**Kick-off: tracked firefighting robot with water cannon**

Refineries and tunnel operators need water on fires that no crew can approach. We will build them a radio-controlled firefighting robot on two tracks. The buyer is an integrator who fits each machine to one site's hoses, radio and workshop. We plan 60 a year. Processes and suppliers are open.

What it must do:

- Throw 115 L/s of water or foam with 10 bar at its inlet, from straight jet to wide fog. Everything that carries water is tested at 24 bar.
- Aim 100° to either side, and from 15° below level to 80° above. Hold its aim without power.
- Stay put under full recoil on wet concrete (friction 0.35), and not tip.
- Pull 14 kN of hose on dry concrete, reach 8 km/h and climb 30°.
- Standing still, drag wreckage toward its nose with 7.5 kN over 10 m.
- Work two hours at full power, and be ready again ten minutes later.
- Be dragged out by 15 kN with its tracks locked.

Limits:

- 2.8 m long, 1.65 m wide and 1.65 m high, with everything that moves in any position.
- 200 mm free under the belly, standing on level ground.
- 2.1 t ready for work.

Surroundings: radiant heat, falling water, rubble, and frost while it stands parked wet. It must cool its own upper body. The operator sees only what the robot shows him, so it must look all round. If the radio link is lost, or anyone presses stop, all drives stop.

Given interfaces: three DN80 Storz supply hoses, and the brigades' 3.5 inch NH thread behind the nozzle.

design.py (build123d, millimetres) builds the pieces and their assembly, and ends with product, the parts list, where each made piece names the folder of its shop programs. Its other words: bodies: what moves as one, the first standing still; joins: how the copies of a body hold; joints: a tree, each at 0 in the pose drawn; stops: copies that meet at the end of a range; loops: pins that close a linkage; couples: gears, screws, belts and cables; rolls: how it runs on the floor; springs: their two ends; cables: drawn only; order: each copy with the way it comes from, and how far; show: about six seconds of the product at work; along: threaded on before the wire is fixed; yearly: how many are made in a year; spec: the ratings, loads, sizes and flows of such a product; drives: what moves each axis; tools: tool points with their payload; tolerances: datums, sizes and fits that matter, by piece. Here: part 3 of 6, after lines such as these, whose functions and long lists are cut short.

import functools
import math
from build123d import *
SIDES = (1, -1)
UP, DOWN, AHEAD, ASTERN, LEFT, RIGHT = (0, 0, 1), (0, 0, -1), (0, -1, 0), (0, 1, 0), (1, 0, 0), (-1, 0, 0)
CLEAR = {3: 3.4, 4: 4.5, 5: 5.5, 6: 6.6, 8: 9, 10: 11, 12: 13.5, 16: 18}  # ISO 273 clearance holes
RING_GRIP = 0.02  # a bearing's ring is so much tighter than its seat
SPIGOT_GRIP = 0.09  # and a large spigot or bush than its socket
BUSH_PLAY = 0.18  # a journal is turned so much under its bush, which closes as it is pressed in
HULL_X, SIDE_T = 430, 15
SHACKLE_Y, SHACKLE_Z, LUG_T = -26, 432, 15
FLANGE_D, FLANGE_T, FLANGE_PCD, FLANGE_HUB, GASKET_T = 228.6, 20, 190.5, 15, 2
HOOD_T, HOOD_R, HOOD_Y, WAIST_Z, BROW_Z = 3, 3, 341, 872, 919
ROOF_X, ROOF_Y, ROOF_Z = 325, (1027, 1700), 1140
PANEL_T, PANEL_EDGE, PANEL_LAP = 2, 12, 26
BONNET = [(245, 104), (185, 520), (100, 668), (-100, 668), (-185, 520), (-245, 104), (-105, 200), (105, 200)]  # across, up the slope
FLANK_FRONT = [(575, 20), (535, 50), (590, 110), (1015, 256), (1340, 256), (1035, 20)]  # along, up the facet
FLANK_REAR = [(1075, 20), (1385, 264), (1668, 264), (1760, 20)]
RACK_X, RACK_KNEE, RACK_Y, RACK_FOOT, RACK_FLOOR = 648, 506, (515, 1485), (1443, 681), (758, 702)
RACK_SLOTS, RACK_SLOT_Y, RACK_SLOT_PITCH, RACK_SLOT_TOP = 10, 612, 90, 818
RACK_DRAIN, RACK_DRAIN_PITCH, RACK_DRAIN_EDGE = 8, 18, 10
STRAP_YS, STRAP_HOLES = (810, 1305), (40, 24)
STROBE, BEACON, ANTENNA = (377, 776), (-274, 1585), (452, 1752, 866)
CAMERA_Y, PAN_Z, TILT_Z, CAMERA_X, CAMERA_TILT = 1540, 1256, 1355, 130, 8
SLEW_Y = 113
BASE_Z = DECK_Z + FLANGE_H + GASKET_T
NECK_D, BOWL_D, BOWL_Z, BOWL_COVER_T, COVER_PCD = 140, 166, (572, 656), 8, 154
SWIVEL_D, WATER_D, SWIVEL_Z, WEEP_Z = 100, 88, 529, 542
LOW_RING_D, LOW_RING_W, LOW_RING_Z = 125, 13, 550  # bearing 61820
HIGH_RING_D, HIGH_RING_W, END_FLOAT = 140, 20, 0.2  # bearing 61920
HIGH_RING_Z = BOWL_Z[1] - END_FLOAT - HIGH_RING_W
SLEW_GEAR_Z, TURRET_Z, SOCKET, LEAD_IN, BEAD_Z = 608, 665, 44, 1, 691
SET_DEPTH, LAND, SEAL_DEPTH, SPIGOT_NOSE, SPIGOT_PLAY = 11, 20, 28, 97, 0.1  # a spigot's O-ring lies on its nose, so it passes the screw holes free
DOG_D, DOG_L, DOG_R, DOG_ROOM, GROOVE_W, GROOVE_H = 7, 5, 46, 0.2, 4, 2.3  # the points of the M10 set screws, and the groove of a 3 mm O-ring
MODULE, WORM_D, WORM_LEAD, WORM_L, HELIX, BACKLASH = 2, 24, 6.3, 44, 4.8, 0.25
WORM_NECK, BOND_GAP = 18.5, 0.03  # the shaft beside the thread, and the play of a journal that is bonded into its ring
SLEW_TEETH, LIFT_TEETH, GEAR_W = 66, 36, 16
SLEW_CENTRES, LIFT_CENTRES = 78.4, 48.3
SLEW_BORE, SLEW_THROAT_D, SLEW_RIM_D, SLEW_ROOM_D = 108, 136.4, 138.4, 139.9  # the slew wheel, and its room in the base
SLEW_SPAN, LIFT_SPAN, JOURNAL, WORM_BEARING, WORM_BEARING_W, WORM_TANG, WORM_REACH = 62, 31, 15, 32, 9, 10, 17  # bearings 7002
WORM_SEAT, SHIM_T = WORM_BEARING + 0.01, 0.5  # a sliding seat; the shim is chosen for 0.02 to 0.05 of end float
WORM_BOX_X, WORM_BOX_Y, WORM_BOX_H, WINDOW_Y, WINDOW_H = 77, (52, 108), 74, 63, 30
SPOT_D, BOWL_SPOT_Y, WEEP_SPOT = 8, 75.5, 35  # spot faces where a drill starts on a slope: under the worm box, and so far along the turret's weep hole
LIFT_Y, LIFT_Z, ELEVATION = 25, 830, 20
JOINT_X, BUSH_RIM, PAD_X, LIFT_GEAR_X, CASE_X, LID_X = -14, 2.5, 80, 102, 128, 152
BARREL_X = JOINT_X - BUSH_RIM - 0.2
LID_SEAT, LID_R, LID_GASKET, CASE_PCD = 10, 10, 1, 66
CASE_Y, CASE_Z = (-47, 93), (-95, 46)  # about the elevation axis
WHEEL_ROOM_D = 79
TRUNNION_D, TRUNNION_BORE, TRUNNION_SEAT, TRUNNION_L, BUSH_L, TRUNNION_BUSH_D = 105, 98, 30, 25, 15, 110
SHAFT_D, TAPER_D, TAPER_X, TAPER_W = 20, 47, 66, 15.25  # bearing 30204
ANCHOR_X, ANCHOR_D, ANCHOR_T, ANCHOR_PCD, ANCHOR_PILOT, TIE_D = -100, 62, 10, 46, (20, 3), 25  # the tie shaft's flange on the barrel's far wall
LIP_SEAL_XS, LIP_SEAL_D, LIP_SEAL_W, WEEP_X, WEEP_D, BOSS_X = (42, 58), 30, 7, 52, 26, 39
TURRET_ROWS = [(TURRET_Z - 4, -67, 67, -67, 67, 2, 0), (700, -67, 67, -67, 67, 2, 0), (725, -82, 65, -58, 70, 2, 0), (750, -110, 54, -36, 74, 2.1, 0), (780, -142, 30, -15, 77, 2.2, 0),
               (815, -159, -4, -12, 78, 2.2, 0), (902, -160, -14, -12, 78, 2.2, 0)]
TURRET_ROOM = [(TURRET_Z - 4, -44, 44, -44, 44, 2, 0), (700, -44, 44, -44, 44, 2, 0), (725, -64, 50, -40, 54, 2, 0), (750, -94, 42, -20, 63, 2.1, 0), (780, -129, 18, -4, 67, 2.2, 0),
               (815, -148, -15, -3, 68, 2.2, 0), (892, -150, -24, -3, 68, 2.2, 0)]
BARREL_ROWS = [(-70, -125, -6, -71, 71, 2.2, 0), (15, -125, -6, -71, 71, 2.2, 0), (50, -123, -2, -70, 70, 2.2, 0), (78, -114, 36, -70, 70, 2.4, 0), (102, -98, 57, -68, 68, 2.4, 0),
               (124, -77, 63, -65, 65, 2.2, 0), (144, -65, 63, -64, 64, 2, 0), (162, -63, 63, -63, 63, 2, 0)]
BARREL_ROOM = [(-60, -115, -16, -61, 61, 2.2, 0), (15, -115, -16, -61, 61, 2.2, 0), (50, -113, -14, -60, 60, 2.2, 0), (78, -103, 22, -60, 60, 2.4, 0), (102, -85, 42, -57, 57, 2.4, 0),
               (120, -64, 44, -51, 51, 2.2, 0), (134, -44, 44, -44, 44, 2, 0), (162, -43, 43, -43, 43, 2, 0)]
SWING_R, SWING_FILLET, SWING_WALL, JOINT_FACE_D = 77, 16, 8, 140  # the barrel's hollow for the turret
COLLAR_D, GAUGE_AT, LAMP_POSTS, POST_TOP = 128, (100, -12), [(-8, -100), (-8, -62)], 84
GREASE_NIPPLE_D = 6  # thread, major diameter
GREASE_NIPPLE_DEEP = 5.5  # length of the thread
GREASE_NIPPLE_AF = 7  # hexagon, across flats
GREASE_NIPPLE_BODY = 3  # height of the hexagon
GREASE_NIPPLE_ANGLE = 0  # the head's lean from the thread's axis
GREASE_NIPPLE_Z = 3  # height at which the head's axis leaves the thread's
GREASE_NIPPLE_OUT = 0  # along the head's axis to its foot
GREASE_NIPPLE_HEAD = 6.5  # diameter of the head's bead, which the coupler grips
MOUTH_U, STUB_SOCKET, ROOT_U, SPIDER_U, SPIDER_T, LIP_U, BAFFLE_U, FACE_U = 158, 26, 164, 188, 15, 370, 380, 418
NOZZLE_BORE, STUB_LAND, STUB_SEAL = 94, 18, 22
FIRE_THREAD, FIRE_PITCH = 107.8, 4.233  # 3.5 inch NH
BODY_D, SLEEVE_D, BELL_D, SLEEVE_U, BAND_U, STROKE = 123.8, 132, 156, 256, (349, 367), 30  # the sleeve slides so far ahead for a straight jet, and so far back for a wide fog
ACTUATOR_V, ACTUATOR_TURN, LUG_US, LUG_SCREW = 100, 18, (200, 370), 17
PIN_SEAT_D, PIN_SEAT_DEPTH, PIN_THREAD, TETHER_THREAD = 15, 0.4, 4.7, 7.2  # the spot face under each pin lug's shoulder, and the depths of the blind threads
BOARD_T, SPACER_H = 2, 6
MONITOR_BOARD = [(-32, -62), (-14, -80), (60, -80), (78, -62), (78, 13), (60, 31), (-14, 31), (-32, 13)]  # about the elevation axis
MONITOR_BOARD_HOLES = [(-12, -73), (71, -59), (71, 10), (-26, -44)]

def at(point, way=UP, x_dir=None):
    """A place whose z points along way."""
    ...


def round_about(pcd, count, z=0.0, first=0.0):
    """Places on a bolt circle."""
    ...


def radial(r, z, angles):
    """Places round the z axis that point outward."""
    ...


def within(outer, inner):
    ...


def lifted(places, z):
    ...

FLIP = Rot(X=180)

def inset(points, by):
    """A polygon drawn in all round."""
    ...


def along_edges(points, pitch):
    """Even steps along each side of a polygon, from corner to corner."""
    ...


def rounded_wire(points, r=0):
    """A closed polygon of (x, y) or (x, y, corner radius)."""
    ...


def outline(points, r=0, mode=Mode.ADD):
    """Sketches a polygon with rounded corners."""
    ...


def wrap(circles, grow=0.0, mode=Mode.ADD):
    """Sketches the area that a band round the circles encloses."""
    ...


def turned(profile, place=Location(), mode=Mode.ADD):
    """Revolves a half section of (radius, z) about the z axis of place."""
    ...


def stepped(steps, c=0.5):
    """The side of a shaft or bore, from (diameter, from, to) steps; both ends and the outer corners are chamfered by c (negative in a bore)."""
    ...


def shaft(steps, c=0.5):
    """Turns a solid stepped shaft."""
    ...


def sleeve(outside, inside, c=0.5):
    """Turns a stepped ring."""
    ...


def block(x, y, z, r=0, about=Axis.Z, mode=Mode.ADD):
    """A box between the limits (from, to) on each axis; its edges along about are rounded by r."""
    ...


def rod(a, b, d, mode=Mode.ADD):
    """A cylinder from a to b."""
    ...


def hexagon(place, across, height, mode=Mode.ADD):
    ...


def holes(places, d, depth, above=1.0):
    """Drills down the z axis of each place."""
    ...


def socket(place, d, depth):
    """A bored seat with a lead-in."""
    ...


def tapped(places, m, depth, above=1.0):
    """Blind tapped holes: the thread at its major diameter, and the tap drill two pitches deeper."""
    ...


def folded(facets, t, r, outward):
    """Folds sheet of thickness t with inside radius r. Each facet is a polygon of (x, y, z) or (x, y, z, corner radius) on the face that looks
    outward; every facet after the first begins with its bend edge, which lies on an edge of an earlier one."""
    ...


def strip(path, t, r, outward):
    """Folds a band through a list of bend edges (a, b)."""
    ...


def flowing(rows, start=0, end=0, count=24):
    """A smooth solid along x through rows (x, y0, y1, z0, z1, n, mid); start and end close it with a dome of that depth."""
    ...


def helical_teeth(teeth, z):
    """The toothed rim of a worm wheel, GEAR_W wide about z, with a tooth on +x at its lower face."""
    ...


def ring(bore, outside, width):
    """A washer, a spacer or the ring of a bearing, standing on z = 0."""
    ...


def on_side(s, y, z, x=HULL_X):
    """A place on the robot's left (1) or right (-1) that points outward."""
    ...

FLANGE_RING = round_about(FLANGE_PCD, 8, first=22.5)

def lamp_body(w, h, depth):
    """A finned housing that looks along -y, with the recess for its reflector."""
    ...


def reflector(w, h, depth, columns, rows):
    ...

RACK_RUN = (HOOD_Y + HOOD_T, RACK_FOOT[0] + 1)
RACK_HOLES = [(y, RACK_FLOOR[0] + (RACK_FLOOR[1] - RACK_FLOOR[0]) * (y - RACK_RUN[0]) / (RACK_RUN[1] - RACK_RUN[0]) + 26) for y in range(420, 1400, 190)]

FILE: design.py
def panel(points, pitch, corner):
    with BuildPart() as part:
        with BuildSketch():
            outline(points, corner)
            with Locations(*along_edges(inset(points, PANEL_EDGE), pitch)):
                Circle(CLEAR[5] / 2, mode=Mode.SUBTRACT)
        extrude(amount=PANEL_T)
    return part.part


def make_bonnet_panel():
    return panel(BONNET, 140, 8)


def make_front_flank_panel():
    return panel(FLANK_FRONT, 135, 12)


def make_rear_flank_panel():
    return panel(FLANK_REAR, 135, 12)

def rack_wall(s):
    """Front, chamfered corner, slotted side and back of a side rack."""
    low, lean = RACK_FLOOR[0] - HOOD_T, (RACK_Y[1] - RACK_FOOT[0]) / (WAIST_Z - RACK_FOOT[1])
    path = [((HULL_X, HOOD_Y, low), (HULL_X, HOOD_Y, WAIST_Z)), ((RACK_KNEE, HOOD_Y, low), (RACK_KNEE, HOOD_Y, WAIST_Z)), ((RACK_X, RACK_Y[0], low - 8), (RACK_X, RACK_Y[0], WAIST_Z)),
            ((RACK_X, *RACK_FOOT), (RACK_X, RACK_Y[1], WAIST_Z)), ((HULL_X + 4, RACK_FOOT[0] + 16 * lean, RACK_FOOT[1] + 16), (HULL_X + 4, RACK_Y[1], WAIST_Z))]
    with BuildPart() as part:
        strip([[(s * x, y, z) for x, y, z in edge] for edge in path], HOOD_T, HOOD_R, AHEAD)
        with BuildSketch(Plane.YZ.offset(s * RACK_X)):
            for k in range(RACK_SLOTS):
                length = 28 + 7 * k
                with Locations((RACK_SLOT_Y + k * RACK_SLOT_PITCH, RACK_SLOT_TOP - length / 2)):
                    RectangleRounded(22, length, 6)
        extrude(amount=-s * HOOD_T, mode=Mode.SUBTRACT)
    return part.part


def rack_floor(s):
    fall = (RACK_FLOOR[1] - RACK_FLOOR[0]) / (RACK_RUN[1] - RACK_RUN[0])
    z = lambda y: RACK_FLOOR[0] + fall * (y - RACK_RUN[0])
    front, back = RACK_RUN
    corners = inset([(HULL_X, back + HOOD_T), (RACK_X, back + HOOD_T), (RACK_X, RACK_Y[0]), (RACK_KNEE, HOOD_Y), (HULL_X, HOOD_Y)], HOOD_T)[1:4]
    plan = [(HULL_X, front), (HULL_X, back), *[(*corner, 4) for corner in corners]]
    lip = [(HULL_X, y, z(y) + h) for y, h in ((front, 0), (back, 0), (back - 4, 42), (front + 4, 42))]
    with BuildPart() as part:
        folded([[(s * p[0], p[1], z(p[1]), *p[2:]) for p in plan], [(s * x, y, h) for x, y, h in lip]], HOOD_T, HOOD_R, DOWN)
        holes([on_side(s, y, h, HULL_X + HOOD_T) for y, h in RACK_HOLES], CLEAR[6], HOOD_T)
        row = [p.position for p in along_edges(inset(plan, RACK_DRAIN_EDGE), RACK_DRAIN_PITCH) if p.position.Y < RACK_Y[0] and p.position.X > HULL_X + RACK_DRAIN_EDGE + 1]
        holes([at((s * p.X, p.Y, z(p.Y)), (0, fall, -1)) for p in row], RACK_DRAIN, HOOD_T + 1)  # a row of drain holes along the front edge
    return part.part


def make_left_rack_wall():
    return rack_wall(1)


def make_right_rack_wall():
    return rack_wall(-1)


def make_left_rack_floor():
    return rack_floor(1)


def make_right_rack_floor():
    return rack_floor(-1)


def make_hood_strap():
    with BuildPart() as part:
        with BuildSketch():
            RectangleRounded(STRAP_HOLES[0] + 22, STRAP_HOLES[1] + 18, 6)
            with GridLocations(*STRAP_HOLES, 2, 2):
                Circle(CLEAR[6] / 2, mode=Mode.SUBTRACT)
        extrude(amount=HOOD_T)
    return part.part


def make_antenna_bracket():
    reach = ANTENNA[0] - HULL_X
    with BuildPart() as part:
        strip([((x, -26, z), (x, 26, z)) for x, z in ((0, -42), (0, 0), (reach + 18, 0))], HOOD_T, HOOD_R, RIGHT)
        holes([Pos(reach, 0, 0)], CLEAR[10], HOOD_T)
        holes([at((HOOD_T, s * 14, -30), LEFT) for s in SIDES], CLEAR[6], HOOD_T)
    return part.part


def make_antenna():
    with BuildPart() as part:
        shaft([(10, -9, 0), (28, 0, 76), (16, 76, 130), (9, 130, 172), (12, 172, 208), (4, 208, 364), (11, 364, 396), (3, 396, 508), (6, 508, 518)], 0.8)
    return part.part


def make_spray_head():
    with BuildPart() as part:
        shaft([(8, -20, 0), (13, 0, 22), (17, 22, 28)])
        hexagon(Pos(), 22, 9)
        holes([Pos(Z=28)], 3, 48)
    return part.part


def make_vent_cowl():
    with BuildPart() as part:
        turned([(7, -HOOD_T - 9), (11, -HOOD_T - 9), (11, 0), (17, 0), (17, 18), (25, 18), (25, 54, 12), (0, 58), (0, 30), (7, 30)])
    return part.part


def make_beacon():
    with BuildPart() as part:
        turned([(0, 0), (49, 0), (49, 72), (46, 76), (0, 76)])
        tapped([FLIP * p for p in round_about(64, 3, first=180)], 5, 8)
    return part.part


def make_beacon_dome():
    with BuildPart() as part:
        turned([(44, 76), (48, 76), (48, 84), (46, 86), (43, 176, 24), (0, 177), (0, 174), (40, 173, 21)])
    return part.part


def make_camera_base():
    h = PAN_Z - ROOF_Z
    with BuildPart() as part:
        turned([(0, 0), (95, 0), (95, 8), (75, 8), (75, h - 0.5), (30, h - 0.5), (30, h + 30), (0, h + 30)])
        holes(round_about(172, 4, 8, 45), CLEAR[6], 8)
    return part.part


def make_camera_head():
    """The pan body, about the tilt axis."""
    foot = PAN_Z - TILT_Z
    with BuildPart() as part:
        turned([(0, foot), (75, foot), (75, foot + 20), (60, 0), (0, 0)])
        turned([(0, -72), (56, -72), (61, -66), (63, -3), (65, -3), (65, 3), (63, 3), (61, 66), (56, 72), (0, 72)], at((0, 0, 0), LEFT))
        with BuildSketch(Plane.YZ):  # the seam between the shells
            outline([(-76.5, foot), (76.5, foot), (76.5, foot + 20), (62, 0), (-62, 0), (-76.5, foot + 20)])
        extrude(amount=3, both=True)
        for s in SIDES:  # the pockets of the screws that close its two shells
            for way in SIDES:
                rod((s * 12, way * 71, foot + 38), (s * 60, way * 71, foot + 38), 10, Mode.SUBTRACT)
                rod((s * 12, way * 45, 45), (s * 72, way * 45, 45), 9, Mode.SUBTRACT)
        holes([FLIP * Pos(Z=-foot)], 60.2, 31)
        rod((-80, 0, 0), (80, 0, 0), 40.2, Mode.SUBTRACT)
    return part.part


def make_camera_pods():
    """The camera and its infrared lamp on one shaft, each under a sun shield."""
    with BuildPart() as part:
        rod((-CAMERA_X, 0, 0), (CAMERA_X, 0, 0), 40)
        for s in SIDES:
            rod((s * 72.5, 0, 0), (s * CAMERA_X, 0, 0), 92)
            turned([(0, -105), (44, -105), (52, -92), (52, 92), (48, 96), (0, 96)], at((s * CAMERA_X, 0, 0), AHEAD))
            with BuildSketch(Plane.XZ.offset(-108)):
                with Locations((s * CAMERA_X, 0)):
                    Circle(58)
                    Circle(51, mode=Mode.SUBTRACT)
                outline([(s * (CAMERA_X + u), v) for u, v in ((0, 0), (62, -48), (62, 62), (-52, 62))], mode=Mode.INTERSECT)
            extrude(amount=228)
            for y in (-70, 80):  # the shield's screws
                turned([(0, -2), (3.5, -2), (3.5, 1.5, 1), (0, 1.5)], on_side(s, y, 0, CAMERA_X + 58))
        for place in within([at((CAMERA_X, -96, 0), AHEAD)], round_about(89, 4, first=45)):  # and those of the lamp's bezel
            turned([(0, -1), (2.5, -1), (2.5, 1.5, 1), (0, 1.5)], place)
        rod((-CAMERA_X - 26, -98, -34), (-CAMERA_X + 22, -98, -24), 6)  # wiper
    return part.part


def make_camera_window():
    with BuildPart() as part:
        turned([(0, 0), (22, 0), (22, 1), (0, 2)])
    return part.part


def make_infrared_window():
    with BuildPart() as part:
        rod((0, 0, 0), (0, 0, 3), 82)
        with Locations(Pos(Z=3), *round_about(52, 6, 3)):
            Cone(4, 11, 2, align=(Align.CENTER, Align.CENTER, Align.MAX), mode=Mode.SUBTRACT)
    return part.part


# ---------------------------------------------------------------- monitor

SLEW = Pos(0, SLEW_Y, 0)
LIFT = Pos(0, LIFT_Y, LIFT_Z)
TRUNNION = at((0, LIFT_Y, LIFT_Z), LEFT)  # its z is the robot's x
BARREL = LIFT * Rot(X=-ELEVATION) * Rot(Z=-90)  # x along the jet, y along the elevation axis
STUB = at((0, 0, 0), LEFT)  # in the barrel, with z along the jet
JET = BARREL * STUB * Rot(Z=-ACTUATOR_TURN)  # z along the jet, y toward the actuator
SLEW_WORM = at((0, SLEW_Y - SLEW_CENTRES, SLEW_GEAR_Z), RIGHT)
LIFT_WORM = Pos(LIFT_GEAR_X, LIFT_Y + LIFT_CENTRES, LIFT_Z)
COVER_RING = round_about(COVER_PCD, 6, BOWL_Z[1] + BOWL_COVER_T)
WORM_BOX_SCREWS = [at((s * 30, -WORM_BOX_Y[1], SLEW_GEAR_Z + z), AHEAD) for s in SIDES for z in (-22, 22)]
GREASE_NIPPLE = at((-40, -WORM_BOX_Y[1], SLEW_GEAR_Z), AHEAD)
SLEW_MOTOR = SLEW_WORM * Pos(Z=WORM_BOX_X)
SLEW_MOTOR_SCREWS = [Pos(x, s * 27, 8) for x in (-20, 10) for s in SIDES]
LIFT_MOTOR = LIFT_WORM * Pos(Z=CASE_Z[1])
LIFT_GEARS_H, LIFT_SCREW_SEAT = 24, 17
LIFT_MOTOR_SCREWS = [Pos(s * 15, y, LIFT_SCREW_SEAT) for s in SIDES for y in (-24, 32)]
HOME_SWITCH, HOME_REACH, HOME_FLAG = at((BOWL_D / 2, 0, 592), LEFT), 20, at((57, 0, 594), LEFT)  # the switch senses the head of a steel screw in the spindle
SWIVEL_SEAL_Z, SPRAY_SEAL_Z, WEEP_HOLE = SWIVEL_Z + 7, TURRET_Z - 4.5, at((0, NECK_D / 2, WEEP_Z + 3), ASTERN)
TURRET_SET = radial(DOG_R, TURRET_Z + SET_DEPTH, range(15, 360, 60))  # at the screws' points
ANCHOR_SCREWS, ANCHOR_DOWELS = round_about(ANCHOR_PCD, 4, ANCHOR_X + ANCHOR_T, 45), round_about(ANCHOR_PCD, 2, ANCHOR_X + ANCHOR_T)
STUB_SET = radial(DOG_R, MOUTH_U - SET_DEPTH, range(0, 360, 60))
CASE_SCREWS, CASE_DOWELS, DOWEL_D = round_about(CASE_PCD, 4, PAD_X + 6, 45), round_about(CASE_PCD, 2, PAD_X + 6), 6
LID_SCREWS = [at((CASE_X + LID_SEAT, y, z), LEFT) for y in (CASE_Y[0] + 11, CASE_Y[1] - 11) for z in (CASE_Z[0] + 16, CASE_Z[1] - 16)]
MONITOR_SPACERS = [at((CASE_X, y, z), LEFT) for y, z in MONITOR_BOARD_HOLES]
CASE_GLANDS = [at((116, y, CASE_Z[0]), DOWN) for y in (5, 37)] + [Pos(116, -22, CASE_Z[1])]
EARTH_SCREW = at((101, CASE_Y[0], -53), AHEAD)
DISTRIBUTOR = at((WORM_BOX_X, -SLEW_CENTRES - 4, SLEW_GEAR_Z), LEFT)
DISTRIBUTOR_SCREW = Pos(0, 26, 22)
GAUGE = Pos(*GAUGE_AT, 72)
POSTS = [Pos(u, y, POST_TOP) for u, y in LAMP_POSTS]
LUG_FEET = (BODY_D / 2 + 10, BELL_D / 2 + 6)
LUG_SCREWS = [[at((s * LUG_SCREW, foot, u + LUG_T / 2), ASTERN) for s in SIDES] for u, foot in zip(LUG_US, LUG_FEET)]
TRUNNION_END = BARREL_X - TRUNNION_SEAT
PIN_LUGS, TETHER_SCREW = radial(BODY_D / 2 - PIN_SEAT_DEPTH, ROOT_U + 13, (30, 150, 270)), radial(BODY_D / 2, ROOT_U + 33, [190])


def spigot(mouth, end, root=None):
    """The steps of a spigot that slides into a cast elbow: the land for the set screws, and the nose with the groove of its O-ring."""
    way, land, nose = math.copysign(1, end - mouth), SWIVEL_D - SPIGOT_PLAY, SPIGOT_NOSE - SPIGOT_PLAY
    marks = [root or mouth, *(mouth + way * depth for depth in (LAND - 0.5, SEAL_DEPTH - GROOVE_W / 2, SEAL_DEPTH + GROOVE_W / 2)), end]
    return [(size, *sorted(run)) for size, run in zip((land, nose, SPIGOT_NOSE - 2 * GROOVE_H, nose), zip(marks, marks[1:]))][::int(way)]


def spigot_socket(mouth, land, depth, screws):
    """The stepped socket for it, with the threads of its set screws."""
    socket(mouth, SWIVEL_D, land)
    socket(mouth * Pos(Z=-land), SPIGOT_NOSE, depth - land)
    holes(screws, 10, 0, 25)


def dog_holes(screws):
    """Their floors are flat, with water behind them."""
    holes(screws, DOG_D, DOG_ROOM, DOG_L)


def dog_screw(length, head):
    """M10 with a dog point on z = 0: DIN 561 with a hexagon head, or ISO 4028 with a socket."""
    with BuildPart() as part:
        shaft([(DOG_D - 0.1, 0, DOG_L), (10, DOG_L, length)])
        if head:
            hexagon(Pos(Z=length), 13, 7)
        else:
            hexagon(Pos(Z=length - 6), 5, 6, Mode.SUBTRACT)
    return part.part


def make_monitor_base():
    """The swivel's O-ring lies still in it, and runs on the spindle; what gets past runs out of the weep hole under the bearings."""
    groove, gears, high = SWIVEL_D / 2 + GROOVE_H, 594, HIGH_RING_Z - 2
    with BuildPart() as part:
        sleeve([(FLANGE_D, BASE_Z, BASE_Z + FLANGE_T), (NECK_D, BASE_Z + FLANGE_T, BOWL_Z[0]), (BOWL_D, *BOWL_Z)],
               [(WATER_D, BASE_Z, SWIVEL_Z), (SWIVEL_D + 0.3, SWIVEL_Z, WEEP_Z), (118, WEEP_Z, LOW_RING_Z), (LOW_RING_D + RING_GRIP, LOW_RING_Z, LOW_RING_Z + 15), (126, LOW_RING_Z + 15, gears),
                (SLEW_ROOM_D, gears, high), (HIGH_RING_D + RING_GRIP, high, BOWL_Z[1])], 0.8)
        rod((0, 0, SWIVEL_SEAL_Z - GROOVE_W / 2), (0, 0, SWIVEL_SEAL_Z + GROOVE_W / 2), 2 * groove, Mode.SUBTRACT)
        block((-70, 70), (-WINDOW_Y, -100), (SLEW_GEAR_Z - WINDOW_H / 2, SLEW_GEAR_Z + WINDOW_H / 2), mode=Mode.SUBTRACT)
        holes(lifted(FLANGE_RING, BASE_Z + FLANGE_T), 19, FLANGE_T)
        tapped(lifted(COVER_RING, -BOWL_COVER_T), 6, 12)
        holes(WORM_BOX_SCREWS, SPOT_D, WORM_BOX_Y[1] - BOWL_SPOT_Y)
        holes(WORM_BOX_SCREWS, 6, WORM_BOX_Y[1] - 50)
        holes([HOME_SWITCH], 12, HOME_REACH + 1)
        holes([WEEP_HOLE], 4, 13)
    return part.part


def make_spindle():
    """The upper bearing holds it down against the water, and the lower one carries its weight. The O-ring in the bowl's cover keeps the spray from the gears."""
    top, low, high, spray = TURRET_Z + SOCKET - 0.5, LOW_RING_Z + LOW_RING_W, HIGH_RING_Z + HIGH_RING_W, (SPRAY_SEAL_Z - GROOVE_W / 2, SPRAY_SEAL_Z + GROOVE_W / 2)
    foot, journal = SWIVEL_Z + 1, (SWIVEL_D - 0.02) / 2
    with BuildPart() as part:
        sleeve([(2 * journal, foot, LOW_RING_Z), (SWIVEL_D + RING_GRIP, LOW_RING_Z, low), (108, low, 588), (114, 588, SLEW_GEAR_Z - 8),
                (SLEW_BORE + SPIGOT_GRIP, SLEW_GEAR_Z - 8, SLEW_GEAR_Z + 8), (107, SLEW_GEAR_Z + 8, HIGH_RING_Z), (SWIVEL_D + RING_GRIP, HIGH_RING_Z, high),
                (SWIVEL_D - SPIGOT_PLAY, high, spray[0]), (SWIVEL_D - 2 * GROOVE_H, *spray), *spigot(TURRET_Z, top, spray[1])], [(WATER_D - 2, foot, top)], 0.4)
        turned([(journal - 1.1, foot), (journal + 1, foot), (journal + 1, foot + 3), (journal, foot + 3)], mode=Mode.SUBTRACT)  # lead-in for the O-ring
        tapped([HOME_FLAG], 5, 8)
        dog_holes(TURRET_SET)
    return part.part


def slew_wheel_gap(z):
    """The section at z of the gap on +x: the flanks that the worm's thread sweeps as both turn, and a round root under its crest."""
    twist, flank_slope = WORM_LEAD / math.tau, math.tan(math.radians(20))
    rolling, mouth, crest = SLEW_TEETH * twist, SLEW_CENTRES - SLEW_RIM_D / 2, math.sqrt((WORM_D / 2 + MODULE) ** 2 - z ** 2)

    def touch(reach, side):
        """The point of the wheel that the thread's flank touches at this reach from the worm's axis."""
        r, x = math.hypot(reach, z), SLEW_CENTRES - reach
        flank = side * (WORM_LEAD / 4 + BACKLASH / 2 - (r - WORM_D / 2) * flank_slope) + twist * math.atan2(z, reach)
        y = (rolling - x) / (side * flank_slope * reach / r + twist * z / r ** 2)
        return Vector(x, y, z).rotate(Axis.Z, math.degrees((flank - y) / rolling))

    a, b = (Edge.make_spline([touch(mouth + (crest - mouth) * k / 4, side) for k in range(5)], parameters=list(range(5))) for side in SIDES)
    root = Edge.make_bezier(a @ 1, *(flank @ 1 + (flank % 1) * 0.6 * MODULE for flank in (a, b)), b @ 1)
    return Wire([a, root, b, Edge.make_line(b @ 0, a @ 0)])


def make_slew_wheel():
    """It is throated: tips, flanks and roots wrap round the worm, so that each tooth bears along a line."""
    gap = Solid.make_loft([slew_wheel_gap(k / 3 * (GEAR_W / 2 + 1)) for k in range(-3, 4)])
    with BuildPart() as part:
        sleeve([(SLEW_RIM_D, -GEAR_W / 2, GEAR_W / 2)], [(SLEW_BORE, -GEAR_W / 2, GEAR_W / 2)])
        Torus(SLEW_CENTRES, SLEW_CENTRES - SLEW_THROAT_D / 2, mode=Mode.SUBTRACT)
        with PolarLocations(0, SLEW_TEETH, -90):
            add(gap, mode=Mode.SUBTRACT, clean=False)
    return part.part


def make_bowl_cover():
    z, top = BOWL_Z[1], BOWL_Z[1] + BOWL_COVER_T
    with BuildPart() as part:
        sleeve([(BOWL_D, z, top)], [(HIGH_RING_D - 12, z, z + 1), (SWIVEL_D + 0.3, z + 1, top)])
        holes(COVER_RING, CLEAR[6], BOWL_COVER_T, 0)
    return part.part


def make_worm_box():
    """Its saddle lies on the bowl all round the window, and shuts it; the slew worm lies along x in its two bearings.
    Its screws' play lets the worm be set to the middle of the wheel's throat."""
    (near, far), h = WORM_BOX_Y, WORM_BOX_H / 2
    with BuildPart() as part:
        with BuildSketch(Plane.XY.offset(SLEW_GEAR_Z - h)):
            outline([(-WORM_BOX_X, -far), (WORM_BOX_X, -far), (WORM_BOX_X, -near), (-WORM_BOX_X, -near)])
            Circle(BOWL_D / 2, mode=Mode.SUBTRACT)
        extrude(amount=2 * h)
        motor = SLEW.inverse() * SLEW_MOTOR
        socket(motor, WORM_SEAT, WORM_BOX_X + SLEW_SPAN + WORM_BEARING_W)
        holes([motor], 25, 2 * WORM_BOX_X - 3)
        holes(WORM_BOX_SCREWS, CLEAR[6], far - near)
        holes([GREASE_NIPPLE], 6, far - SLEW_CENTRES)
        tapped(within([motor], lifted(SLEW_MOTOR_SCREWS, -8)) + lifted([DISTRIBUTOR * DISTRIBUTOR_SCREW], -22), 5, 10)
    return part.part


def grease_nipple(thread, across):
    lean = math.radians(GREASE_NIPPLE_ANGLE)
    along = (math.sin(lean), 0, math.cos(lean))
    with BuildPart() as nipple:
        Cylinder(thread / 2, GREASE_NIPPLE_DEEP, align=(Align.CENTER, Align.CENTER, Align.MAX))
        chamfer(nipple.edges().group_by(Axis.Z)[0], 0.6)
        with BuildSketch():
            RegularPolygon(across / 2, 6, major_radius=False, rotation=30)  # a flat faces +x
        extrude(amount=GREASE_NIPPLE_BODY)
        with BuildSketch(Plane(origin=(0, 0, GREASE_NIPPLE_Z), x_dir=(along[2], 0, -along[0]), z_dir=(0, -1, 0))):  # half the head
            f = GREASE_NIPPLE_OUT
            Polygon((0, 0), (3, 0), (3, f), (2.45, f + 1.4), (2.45, f + 2.8), (GREASE_NIPPLE_HEAD / 2, f + 3.8), (GREASE_NIPPLE_HEAD / 2, f + 4.9), (1.6, f + 7.5), (0, f + 7.5), align=None)
        revolve(axis=Axis((0, 0, GREASE_NIPPLE_Z), along))
        with Locations(Plane(origin=(0, 0, GREASE_NIPPLE_Z), x_dir=(along[2], 0, -along[0]), z_dir=along).offset(GREASE_NIPPLE_OUT + 7.5)):
            Cylinder(1, 1, mode=Mode.SUBTRACT)
            with Locations((0, 0, -0.9)):
                Sphere(0.9)  # the ball that closes it
        with Locations((0, 0, -GREASE_NIPPLE_DEEP)):
            Cylinder(1.25, GREASE_NIPPLE_DEEP + GREASE_NIPPLE_Z, align=(Align.CENTER, Align.CENTER, Align.MIN), mode=Mode.SUBTRACT)
    return nipple.part


def make_grease_nipple():
    return grease_nipple(GREASE_NIPPLE_D, GREASE_NIPPLE_AF)


PRESSED_JOURNAL, WORM_CHAMFER = JOURNAL + RING_GRIP / 2, (WORM_D - WORM_NECK) / 2 + MODULE
# Each worm, from its middle: to the bearings, to the gearmotor's end, and the diameter of the far journal
SLEW_WORM_SIZES, LIFT_WORM_SIZES = (SLEW_SPAN, WORM_BOX_X + WORM_REACH, PRESSED_JOURNAL), (LIFT_SPAN, CASE_Z[1] + WORM_REACH, JOURNAL - BOND_GAP)


def worm_blank(span, reach, far_journal):
    """Its half section. Both ends of the thread are chamfered to below the root, so that it runs out blunt."""
    end, half, tip = span + WORM_BEARING_W, WORM_L / 2, WORM_D / 2 + MODULE
    side = stepped([(far_journal, -end, -span), (WORM_NECK, -span, span), (PRESSED_JOURNAL, span, end), (WORM_TANG, end, reach)])
    thread = [(WORM_NECK / 2, -half), (tip, WORM_CHAMFER - half), (tip, half - WORM_CHAMFER), (WORM_NECK / 2, half)]
    return [(0, -end), *sorted(side + thread, key=lambda point: point[1]), (0, reach)]


def worm(span, reach, far_journal):
    """One start, right-handed. A flat on the +z end takes the gearmotor."""
    tip, root, flank_slope = WORM_D / 2 + MODULE, WORM_D / 2 - 1.25 * MODULE, math.tan(math.radians(20))
    floor = WORM_LEAD / 4 - 1.25 * MODULE * flank_slope
    with BuildPart() as part:
        turned(worm_blank(span, reach, far_journal))
        gap = [(root, -floor), (tip + 0.5, -floor - (tip + 0.5 - root) * flank_slope), (tip + 0.5, floor + (tip + 0.5 - root) * flank_slope), (root, floor)]
        groove = Solid.sweep(Plane.XZ * Face(rounded_wire(gap)), Edge.make_helix(WORM_LEAD, WORM_LEAD, WORM_D / 2), is_frenet=True)
        for k in range(8):
            add(groove.moved(Pos(Z=(k - 4) * WORM_LEAD)), mode=Mode.SUBTRACT, clean=False)
        block((WORM_TANG / 2 - 1, WORM_TANG), (-WORM_TANG, WORM_TANG), (reach - 14, reach + 1), mode=Mode.SUBTRACT)
    return part.part


def make_slew_worm():
    return worm(*SLEW_WORM_SIZES)


def make_lift_worm():
    """Its upper bearing is pressed on at the bench. The lower one can't pass the wheel and lies in the case first: the worm is screwed down into it by hand, with anaerobic retaining compound on its journal."""
    return worm(*LIFT_WORM_SIZES)


def gearhead_socket():
    """The spigot that holds the worm's bearing by its shim, and the room of the hollow output."""
    rod((0, 0, SHIM_T - 6), (0, 0, 0), WORM_BEARING - 0.1)
    rod((0, 0, -7), (0, 0, 0), 24, Mode.SUBTRACT)
    rod((0, 0, 0), (0, 0, 22), 18.2, Mode.SUBTRACT)


def make_slew_motor():
    """A right-angle gearmotor that lies astern along the bowl."""
    with BuildPart() as part:
        block((-27, 18), (-34, 34), (0, 8), 5)
        block((-27, 40), (-21, 21), (8, 56), 8, Axis.Y)
        turned([(0, 24), (31, 24), (31, 165, 8), (0, 165)], at((0, 0, 42), LEFT))
        gearhead_socket()
        holes(SLEW_MOTOR_SCREWS, CLEAR[5], 8, 0)
    return part.part


def make_lift_motor():
    """An offset gearmotor: its gears lie on the case, the motor hangs behind it."""
    reach = CASE_Y[1] - LIFT_CENTRES + 27
    with BuildPart() as part:
        with BuildSketch():
            wrap([(0, -10, 27), (0, reach, 27.5)])
        extrude(amount=LIFT_GEARS_H)
        fillet(part.edges().group_by(Axis.Z)[-1], 3)
        turned([(0, 0), (25, 0), (25, -160, 10), (0, -160)], Pos(Y=reach))
        gearhead_socket()
        holes([Pos(Z=LIFT_GEARS_H)], 8.2, 3)
        holes(LIFT_MOTOR_SCREWS, CLEAR[5], LIFT_SCREW_SEAT)
        holes(LIFT_MOTOR_SCREWS, 9.5, 0, LIFT_GEARS_H)
    return part.part


def make_gearmotor_output():
    with BuildPart() as part:
        rod((0, 0, 3), (0, 0, 21.8), 18)
        with BuildSketch():
            Circle(WORM_TANG / 2 + 0.01)
            with Locations((WORM_TANG - 0.99, 0)):
                Rectangle(WORM_TANG, WORM_TANG, mode=Mode.SUBTRACT)
        extrude(amount=18, mode=Mode.SUBTRACT)
    return part.part


def make_lift_output():
    """Its tail has a flat for the knob."""
    with BuildPart() as part:
        add(make_gearmotor_output())
        rod((0, 0, 21), (0, 0, LIFT_GEARS_H + 11), 8)
        block((3, 5), (-4, 4), (LIFT_GEARS_H + 1, LIFT_GEARS_H + 11), mode=Mode.SUBTRACT)
    return part.part


def make_override_knob():
    """It turns the lift worm by hand when the power is off."""
    foot = LIFT_GEARS_H + 1
    with BuildPart() as part:
        turned([(0, foot), (11, foot), (11, foot + 3), (38, foot + 3, 2), (38, foot + 14, 2), (0, foot + 14)])
        holes(round_about(80, 16, foot + 14), 8, 14)
        with BuildSketch(Plane.XY.offset(foot)):
            Circle(3.98)
            with Locations((5, 0)):
                Rectangle(4, 8, mode=Mode.SUBTRACT)
        extrude(amount=10, mode=Mode.SUBTRACT)
    return part.part


def make_distributor():
    with BuildPart() as part:
        block((-20, 20), (-24, 34), (0, 22), 4)
        holes([DISTRIBUTOR_SCREW], CLEAR[5], 22)
    return part.part


def make_home_switch():
    with BuildPart() as part:
        shaft([(12, -HOME_REACH, 0), (34, 0, 26)], 0.8)
    return part.part


def standing(rows, **ends):
    """A loft whose rows rise along z, with the parting in the plane x = 0."""
    return flowing([(x, -y1, -y0, *rest) for x, y0, y1, *rest in rows], **ends).moved(Location(Plane(origin=(0, 0, 0), x_dir=UP, z_dir=LEFT)))


KNUCKLE = at((0, LIFT_Y - SLEW_Y, LIFT_Z), LEFT)
TRUNNION_SEAL_X = JOINT_X + BUSH_L + GROOVE_W / 2
SHAFT_WEEP = Rot(Z=200) * at((WEEP_D / 2 - 3, 0, WEEP_X + 2.5), Vector(LEFT).rotate(Axis.Y, -24), ASTERN)  # from between the tie shaft's seals out to the front, downhill
WEEP_MOUTH = KNUCKLE * SHAFT_WEEP * Pos(Z=WEEP_SPOT)


# Both elbows want fillets where their bosses meet the wall; these corners are drawn and moulded sharp
@functools.cache
def turret_outside():
    """The inlet elbow as cast, with 3 to 4 mm of stock on its three seats."""
    with BuildPart() as part:
        add(standing(TURRET_ROWS, end=72))
        with Locations((0, 0, BEAD_Z)):
            Torus(66, 5)
        turned([(0, JOINT_X - 3), (COLLAR_D / 2, JOINT_X - 3), (COLLAR_D / 2 + 0.6, 0), (0, 0)], KNUCKLE)
        turned([(0, 40), (45, 40), (43.5, PAD_X + 3), (0, PAD_X + 3)], KNUCKLE)
    return part.part


@functools.cache
def turret_core():
    with BuildPart() as part:
        add(standing(TURRET_ROOM, end=62))
        turned([(0, -20), (72, -20), (72, 6), (60, JOINT_X + TRUNNION_L + 3), (0, JOINT_X + TRUNNION_L + 3)], KNUCKLE, Mode.SUBTRACT)
        turned([(0, BOSS_X), (22, BOSS_X), (48, 70), (0, 70)], KNUCKLE, Mode.SUBTRACT)
        turned([(0, JOINT_X - 33), (TRUNNION_BORE / 2, JOINT_X - 33), (TRUNNION_BORE / 2, 20), (0, 20)], KNUCKLE)
        rod((0, 0, TURRET_Z - 40), (0, 0, TURRET_Z + SOCKET - 2), 91)
    return part.part


def make_turret():
    """It holds the seals of the elevation joint, so that they run on stainless steel. Water that passes the tie shaft's first seal leaves by the weep hole; the second keeps it from the gears."""
    with BuildPart() as part:
        add(turret_outside())
        add(turret_core(), mode=Mode.SUBTRACT)
        block((-90, 90), (-90, 90), (TURRET_Z - 10, TURRET_Z), mode=Mode.SUBTRACT)
        spigot_socket(FLIP * Pos(Z=-TURRET_Z), LAND, SOCKET, TURRET_SET)
        joint, pad, (wet, dry) = KNUCKLE * Pos(Z=JOINT_X) * FLIP, KNUCKLE * Pos(Z=PAD_X), LIP_SEAL_XS
        holes([joint], 134, 0, 40)
        socket(joint, TRUNNION_BUSH_D - SPIGOT_GRIP, BUSH_L + GROOVE_W)
        socket(joint * Pos(Z=-BUSH_L - GROOVE_W), TRUNNION_D + 0.2, TRUNNION_L + 1 - BUSH_L - GROOVE_W)
        holes([KNUCKLE * Pos(Z=BOSS_X) * FLIP], LIP_SEAL_D - 2 * RING_GRIP, wet + LIP_SEAL_W - BOSS_X)
        holes([pad], 100, 0, 10)
        socket(pad, TAPER_D - RING_GRIP, PAD_X - TAPER_X)
        holes([pad], LIP_SEAL_D - 2 * RING_GRIP, PAD_X - dry)
        holes([pad], WEEP_D, PAD_X - WEEP_X)
        holes([pad], SHAFT_D + 1, 40)
        holes([WEEP_MOUTH], SPOT_D, 0, 9)
        holes([WEEP_MOUTH], 4.8, WEEP_SPOT)
        tapped(within([KNUCKLE], lifted(CASE_SCREWS, -6)), 6, 10)
        holes(within([KNUCKLE], lifted(CASE_DOWELS, -6)), DOWEL_D - RING_GRIP, 10)
    return part.part


ELBOW_AXIS = at((0, 0, 0), ASTERN, RIGHT)


def swing_room(face, r, corner):
    """What the outlet elbow leaves free for the turret; it opens toward both halves of the mould."""
    with BuildPart() as room:
        for z, draft in ((-100, 2), (0, 0), (100, 2)):
            with BuildSketch(Plane.XY.offset(z)):
                outline([(-120, face - draft), (r + 2 * draft, face - draft, corner), (r + 2 * draft, face + 120), (-120, face + 120)])
        loft(ruled=True)
    return room.part


@functools.cache
def barrel_outside():
    """The outlet elbow as cast, with 3 to 4 mm of stock on its two seats."""
    with BuildPart() as part:
        add(flowing(BARREL_ROWS, start=70))
        turned([(0, -60), (COLLAR_D / 2 + 2, -60), (COLLAR_D / 2 + 2, 0), (0, 0)], ELBOW_AXIS)
        add(swing_room(BARREL_X + 3, SWING_R, SWING_FILLET - 3), mode=Mode.SUBTRACT)
        for post in POSTS:
            turned([(0, 0), (8, 0), (10, -45), (0, -45)], post)
        turned([(0, 0), (13, 0), (14.5, -25), (0, -25)], GAUGE)
    return part.part

@functools.cache
def barrel_core():
    """At its narrowest, round the hollow for the turret, the water has 5500 mm2."""
    with BuildPart() as part:
        add(flowing(BARREL_ROOM, start=60))
        add(swing_room(TRUNNION_END + 2, 62, 8), mode=Mode.SUBTRACT)
        add(swing_room(BARREL_X - SWING_WALL, SWING_R + SWING_WALL, SWING_FILLET + SWING_WALL / 2), mode=Mode.SUBTRACT)
        turned([(0, -60), (TRUNNION_BORE / 2, -60), (TRUNNION_BORE / 2, 20), (0, 20)], ELBOW_AXIS)
        turned([(0, ANCHOR_X + 3), (ANCHOR_D / 2 + 1, ANCHOR_X + 3), (ANCHOR_D / 2 + 8, -125), (0, -125)], ELBOW_AXIS, Mode.SUBTRACT)
        rod((MOUTH_U - STUB_SOCKET + 2, 0, 0), (MOUTH_U + 40, 0, 0), 91)
    return part.part


def make_barrel():
    with BuildPart() as part:
        add(barrel_outside())
        add(barrel_core(), mode=Mode.SUBTRACT)
        joint = ELBOW_AXIS * Pos(Z=BARREL_X)
        holes([joint], JOINT_FACE_D, 0, 10)
        socket(joint, TRUNNION_D, TRUNNION_SEAT)
        anchor = ELBOW_AXIS * Pos(Z=ANCHOR_X)
        holes([anchor], ANCHOR_D + 8, 0, 6)
        holes([anchor], ANCHOR_PILOT[0], ANCHOR_PILOT[1] + 0.5)
        tapped(within([ELBOW_AXIS], lifted(ANCHOR_SCREWS, -ANCHOR_T)), 8, 12)
        holes(within([ELBOW_AXIS], lifted(ANCHOR_DOWELS, -ANCHOR_T)), DOWEL_D - RING_GRIP, 10)
        block((MOUTH_U, MOUTH_U + 20), (-80, 80), (-80, 80), mode=Mode.SUBTRACT)
        spigot_socket(STUB * Pos(Z=MOUTH_U), STUB_LAND, STUB_SOCKET, within([STUB], STUB_SET))
        holes([GAUGE], 12, 34)
        tapped(POSTS, 6, 10)
    return part.part


def make_trunnion():
    """A plain liner, pressed into the barrel with sealant: the journal of the elevation joint. The tie shaft takes the thrust and the torque."""
    end, journal = JOINT_X + TRUNNION_L, TRUNNION_D - BUSH_PLAY
    with BuildPart() as part:
        sleeve([(TRUNNION_D + SPIGOT_GRIP, TRUNNION_END, BARREL_X), (journal, BARREL_X, end)], [(TRUNNION_BORE, TRUNNION_END, end)], 0.6)
        turned([(journal / 2 - 1.1, end), (journal / 2 + 1, end), (journal / 2 + 1, end - 3), (journal / 2, end - 3)], mode=Mode.SUBTRACT)  # lead-in for the O-ring
        turned([(journal / 2, BARREL_X), (journal / 2 + 0.5, BARREL_X), (journal / 2 + 0.5, BARREL_X - 3)], mode=Mode.SUBTRACT)  # taper from the journal up to the pressed end
    return part.part


WHEEL_END, KEY_L = LIFT_GEAR_X + GEAR_W / 2, 25
KEYS = [at((s * (SHAFT_D / 2 - 3.5), 0, LIFT_GEAR_X - 7), (s, 0, 0), UP) for s in SIDES]
SHAFT_END, MAGNET_SEAT = CASE_X + SPACER_H - 4.4, 0.6


def make_tie_shaft():
    """It takes the water's thrust and the worm wheel's torque from the barrel's far wall, so the joint's bore is clear round it: 7050 mm2."""
    (pilot, h), flange, neck = ANCHOR_PILOT, ANCHOR_X + ANCHOR_T, BOSS_X - 3
    with BuildPart() as part:
        shaft([(pilot - 0.02, ANCHOR_X - h, ANCHOR_X), (ANCHOR_D, ANCHOR_X, flange), (TIE_D, flange, neck), (SHAFT_D, neck, WHEEL_END - 1), (13, WHEEL_END - 1, WHEEL_END + 2), (16, WHEEL_END + 2, SHAFT_END)], 0.4)
        fillet(part.edges().filter_by(GeomType.CIRCLE).filter_by(lambda e: abs(e.radius - TIE_D / 2) + abs(e.arc_center.Z - flange) < 0.01), 3)
        holes(ANCHOR_SCREWS, CLEAR[8], ANCHOR_T)
        holes(ANCHOR_DOWELS, DOWEL_D + RING_GRIP, ANCHOR_T)
        with BuildSketch(*[Plane(key) for key in KEYS]):
            SlotOverall(KEY_L, 6)
        extrude(amount=5, mode=Mode.SUBTRACT)
        holes([Pos(Z=SHAFT_END)], 6.1, MAGNET_SEAT)
    return part.part


def make_lift_wheel():
    hub = TAPER_X + TAPER_W - LIFT_GEAR_X
    with BuildPart() as part:
        helical_teeth(LIFT_TEETH, 0)
        rod((0, 0, hub), (0, 0, hub + 5), 31)
        rod((0, 0, hub + 5), (0, 0, -GEAR_W / 2), 38)
        holes([Pos(Z=GEAR_W / 2)], SHAFT_D + 0.02, GEAR_W / 2 - hub)
        block((-SHAFT_D / 2 - 2.8, SHAFT_D / 2 + 2.8), (-3, 3), (hub, GEAR_W / 2), mode=Mode.SUBTRACT)  # two keyways, DIN 6885
    return part.part


def case_outline():
    outline([(CASE_Y[0], CASE_Z[0]), (CASE_Y[1], CASE_Z[0]), (CASE_Y[1], CASE_Z[1]), (CASE_Y[0], CASE_Z[1])], 12)


def make_lift_case():
    """About the elevation axis. The wheel goes in from the open face, the worm from above."""
    top = LIFT.inverse() * LIFT_MOTOR
    with BuildPart() as part:
        with BuildSketch(Plane.YZ.offset(PAD_X)):
            case_outline()
        extrude(amount=CASE_X - PAD_X)
        with BuildSketch(Plane.YZ.offset(CASE_X)):
            Circle(WHEEL_ROOM_D / 2)
            outline([(-8, -35), (-8, -89, 9), (50, -89, 9), (50, -55, 9), (24, -55, 5), (24, -30)])
        extrude(amount=PAD_X + 6 - CASE_X, mode=Mode.SUBTRACT)
        holes([at((CASE_X, 0, 0), LEFT)], 50, CASE_X - PAD_X)
        holes(within([at((0, 0, 0), LEFT)], CASE_SCREWS), CLEAR[6], 6)
        holes(within([at((0, 0, 0), LEFT)], CASE_DOWELS), DOWEL_D + RING_GRIP, 6)
        socket(top, WORM_SEAT, CASE_Z[1] + LIFT_SPAN + WORM_BEARING_W)
        holes([top], 25, CASE_Z[1] + LIFT_SPAN + WORM_BEARING_W + 3)
        tapped(within([top], lifted(LIFT_MOTOR_SCREWS, -LIFT_SCREW_SEAT)) + [EARTH_SCREW], 5, 10)
        tapped(lifted(LID_SCREWS, -LID_SEAT), 5, 13)
        tapped(MONITOR_SPACERS, 3, 8)
        holes(CASE_GLANDS, 16, 24)
    return part.part


def board_room(mode=Mode.ADD):
    outline(inset(MONITOR_BOARD, -2.5), 11, mode)


def make_lid_gasket():
    with BuildPart() as part:
        with BuildSketch(Plane.YZ.offset(CASE_X)):
            case_outline()
            board_room(Mode.SUBTRACT)
        extrude(amount=LID_GASKET)
        holes(LID_SCREWS, CLEAR[5], LID_SEAT)
    return part.part


def make_case_lid():
    with BuildPart() as part:
        with BuildSketch(Plane.YZ.offset(CASE_X + LID_GASKET)):
            case_outline()
        extrude(amount=LID_X - CASE_X - LID_GASKET)
        fillet(part.edges().group_by(Axis.X)[-1], LID_R)
        with BuildSketch(Plane.YZ.offset(CASE_X)):
            board_room()
        extrude(amount=LID_X - CASE_X - 3, mode=Mode.SUBTRACT)
        holes(LID_SCREWS, CLEAR[5], LID_SEAT)
        holes(LID_SCREWS, 10, 0, LID_X - CASE_X)
    return part.part


def make_monitor_board():
    """It is lacquered on both sides after its test."""
    with BuildPart() as part:
        with BuildSketch():
            outline(MONITOR_BOARD)
            with Locations(*MONITOR_BOARD_HOLES):
                Circle(1.6, mode=Mode.SUBTRACT)
        extrude(amount=BOARD_T)
    return part.part


def make_board_spacer():
    with BuildPart() as part:
        hexagon(Pos(), 5.5, SPACER_H)
        rod((0, 0, -6), (0, 0, 0), 3)
        holes([Pos(Z=SPACER_H)], 3, 4.5)
    return part.part


def taper_ring(profile):
    with BuildPart() as part:
        turned(profile)
    return part.part


def make_taper_cup():
    return taper_ring([(18.2, 0), (TAPER_D / 2, 0, 1), (TAPER_D / 2, 12), (21, 12)])


def make_taper_cone():
    return taper_ring([(SHAFT_D / 2, 1.25), (18.45, 1.25), (21.3, 13.5), (16, 13.5), (16, TAPER_W), (SHAFT_D / 2, TAPER_W)])


def make_shaft_seal():
    """Its lip is drawn into the shaft."""
    r, lip = LIP_SEAL_D / 2, SHAFT_D / 2 - 0.15
    return taper_ring([(r, 0), (r, LIP_SEAL_W), (lip + 0.6, LIP_SEAL_W), (lip + 0.6, 3.5), (lip, 2), (lip + 1.2, 1), (lip + 2, 1), (lip + 2, 5), (r - 1.5, 5), (r - 1.5, 0)])


def make_magnet():
    """Magnetised across its diameter, for the angle sensor."""
    with BuildPart() as part:
        shaft([(6, 0, 2.5)], 0.2)
    return part.part


def make_gland():
    with BuildPart() as part:
        shaft([(16, -8, 0), (15, 0, 7), (21, 7, 25)], 0.8)
        hexagon(Pos(), 19, 3.5)
        holes([Pos(Z=25)], 10, 33)
    return part.part


def make_gauge():
    with BuildPart() as part:
        shaft([(12, -12, 0), (14, 0, 16), (54, 16, 34), (60, 34, 38)], 1)
        hexagon(Pos(), 19, 8)
        holes([Pos(Z=38)], 52, 2)
    return part.part


MONITOR_LAMP = Pos(32, -86, POST_TOP + 42) * Rot(Z=90)


def make_monitor_lamp():
    with BuildPart() as part:
        with Locations(MONITOR_LAMP):
            lamp_body(106, 64, 44)
        block((-17, 40), (-110, -52), (POST_TOP, POST_TOP + 4), 4)
        block((16, 34), (-100, -72), (POST_TOP, POST_TOP + 12))
        holes(lifted(POSTS, 4), CLEAR[6], 4)
    return part.part


def make_monitor_lamp_lens():
    return reflector(106, 64, 44, 5, 3)


def make_nozzle_stub():
    """Male fire thread, 3.5 inch NH. Its spigot is short, to leave the elbow room for its bend. Its bore widens toward the spider."""
    start, groove, land, bore, relief = MOUTH_U - STUB_SOCKET + 0.2, MOUTH_U - STUB_SEAL - GROOVE_W / 2, MOUTH_U - STUB_LAND + 0.5, WATER_D / 2 - 1, ROOT_U + 6
    with BuildPart() as part:
        outside = stepped([(SPIGOT_NOSE - SPIGOT_PLAY, start, groove), (SPIGOT_NOSE - 2 * GROOVE_H, groove, groove + GROOVE_W), (SPIGOT_NOSE - SPIGOT_PLAY, groove + GROOVE_W, land),
                           (SWIVEL_D - SPIGOT_PLAY, land, MOUTH_U), (127, MOUTH_U, ROOT_U - 0.5), (100, ROOT_U - 0.5, relief), (FIRE_THREAD, relief, SPIDER_U)])
        turned(outside + [(NOZZLE_BORE / 2, SPIDER_U), (bore, ROOT_U), (bore, start + 1), (bore + 1, start)])
        dog_holes(STUB_SET)
    return part.part


SPIDER_D, THREAD_U, RELIEF_U = 102, ROOT_U + 5, (SPIDER_U - 2, SPIDER_U + 4.5)


def make_nozzle_body():
    """From its root: the seat of the O-ring, the fire thread, its relief, and the seat that centres the spider. The holes of the pin lugs and the tether screw have flat floors, with water behind them."""
    seat = SPIDER_U + SPIDER_T
    with BuildPart() as part:
        outside = stepped([(BODY_D, ROOT_U, 330), (119.4, 330, 334), (BODY_D, 334, LIP_U)], 0.6)
        turned(outside + [(55, LIP_U), (NOZZLE_BORE / 2, LIP_U - 12), (NOZZLE_BORE / 2, seat), (SPIDER_D / 2 + 0.2, seat), (SPIDER_D / 2 + 0.2, RELIEF_U[1]), (55, RELIEF_U[1]), (55, RELIEF_U[0]),
                          (FIRE_THREAD / 2, RELIEF_U[0]), (FIRE_THREAD / 2, THREAD_U), (54, THREAD_U), (54, ROOT_U + 0.6), (54.6, ROOT_U)])
        tapped(LUG_SCREWS[0], 5, 22)
        holes(PIN_LUGS, PIN_SEAT_D, 0)
        tapped(PIN_LUGS, 5, PIN_THREAD)
        tapped(TETHER_SCREW, 5, TETHER_THREAD)
    return part.part


def make_pin_lug():
    """For the spanner that tightens the nozzle on its thread."""
    with BuildPart() as part:
        shaft([(5, -3.5, 0), (14, 0, 10)], 0.8)
        hexagon(Pos(Z=6), 4, 4, Mode.SUBTRACT)
    return part.part


def make_spider():
    with BuildPart() as part:
        rod((0, 0, 0), (0, 0, SPIDER_T), SPIDER_D)
        with BuildSketch():
            Circle(NOZZLE_BORE / 2)
            Circle(11, mode=Mode.SUBTRACT)
            with PolarLocations(25, 3):
                Rectangle(50, 7, mode=Mode.SUBTRACT)
            fillet(vertices(), 5.5)
        extrude(amount=SPIDER_T, mode=Mode.SUBTRACT)
        holes([Pos(Z=SPIDER_T)], 12, SPIDER_T)
    return part.part


def make_stem():
    seat = SPIDER_U + SPIDER_T
    with BuildPart() as part:
        shaft([(12, SPIDER_U - 2, seat - 3), (9.5, seat - 3, seat), (20, seat, BAFFLE_U - 8)])
        tapped([Pos(Z=BAFFLE_U - 8)], 10, 22)
    return part.part


def make_baffle():
    with BuildPart() as part:
        turned([(5.5, BAFFLE_U - 8), (14, BAFFLE_U - 8), (50, BAFFLE_U + 2), (50, BAFFLE_U + 8), (49, BAFFLE_U + 9), (40, BAFFLE_U + 9), (39, BAFFLE_U + 11), (10, BAFFLE_U + 11), (10, BAFFLE_U + 22), (5.5, BAFFLE_U + 22)])
    return part.part


def make_nozzle_sleeve():
    """Run fully ahead, its parallel bore stands 35 past the baffle's edge, and turns the sheet of water into a jet."""
    r = BELL_D / 2
    with BuildPart() as part:
        turned([(BODY_D / 2 + 0.6, SLEEVE_U), (SLEEVE_D / 2 - 1, SLEEVE_U), (SLEEVE_D / 2, SLEEVE_U + 1), (SLEEVE_D / 2, BAND_U[0] - 14), (r, BAND_U[0] - 1), (r, FACE_U - 1), (r - 1, FACE_U), (r - 5, FACE_U), (r - 7, FACE_U - 22),
                (BODY_D / 2 + 0.15, FACE_U - 31), (BODY_D / 2 + 0.15, SLEEVE_U + 1.5)])
        tapped(LUG_SCREWS[1], 5, 17)
    return part.part


def make_bumper_band():
    return ring(BELL_D - 0.2, BELL_D + 2.4, BAND_U[1] - BAND_U[0])


def actuator_lug(seat, foot):
    """A saddle on a round of diameter seat, with an eye for the actuator."""
    with BuildPart() as part:
        with BuildSketch():
            outline([(-23, 40), (23, 40), (23, foot), (11, foot), (11, ACTUATOR_V + 11, 10), (-11, ACTUATOR_V + 11, 10), (-11, foot), (-23, foot)])
            Circle(seat / 2, mode=Mode.SUBTRACT)
        extrude(amount=LUG_T)
        holes([Pos(0, ACTUATOR_V, LUG_T)], CLEAR[8], LUG_T)
        holes([at((s * LUG_SCREW, foot, LUG_T / 2), ASTERN) for s in SIDES], CLEAR[5], 20, 0)
    return part.part


def make_body_lug():
    return actuator_lug(BODY_D, LUG_FEET[0])


def make_sleeve_lug():
    return actuator_lug(BELL_D, LUG_FEET[1])


def make_actuator():
    """A screw actuator along the jet, with its motor lying across it."""
    seat = LUG_US[0] + LUG_T
    with BuildPart() as part:
        shaft([(8, LUG_US[0] - 10, seat), (26, seat, seat + 10), (46, seat + 10, seat + 52), (32, seat + 52, seat + 92), (24, seat + 92, seat + 104)], 1)
        turned([(0, -92), (21, -92), (23, -90), (23, -74), (21, -74), (21, 22, 6), (0, 22)], at((0, 8, seat + 31), LEFT))
        for s in SIDES:  # the ears of the motor's end cap, their screws, and the ears of its flange
            rod((-92, 8 + s * 22, seat + 31), (-74, 8 + s * 22, seat + 31), 11)
            rod((-95, 8 + s * 22, seat + 31), (-92, 8 + s * 22, seat + 31), 7)
            rod((-36, 8 + s * 22, seat + 31), (-24, 8 + s * 22, seat + 31), 11)
        holes([Pos(Z=seat + 104)], 14.1, 94)
    return part.part
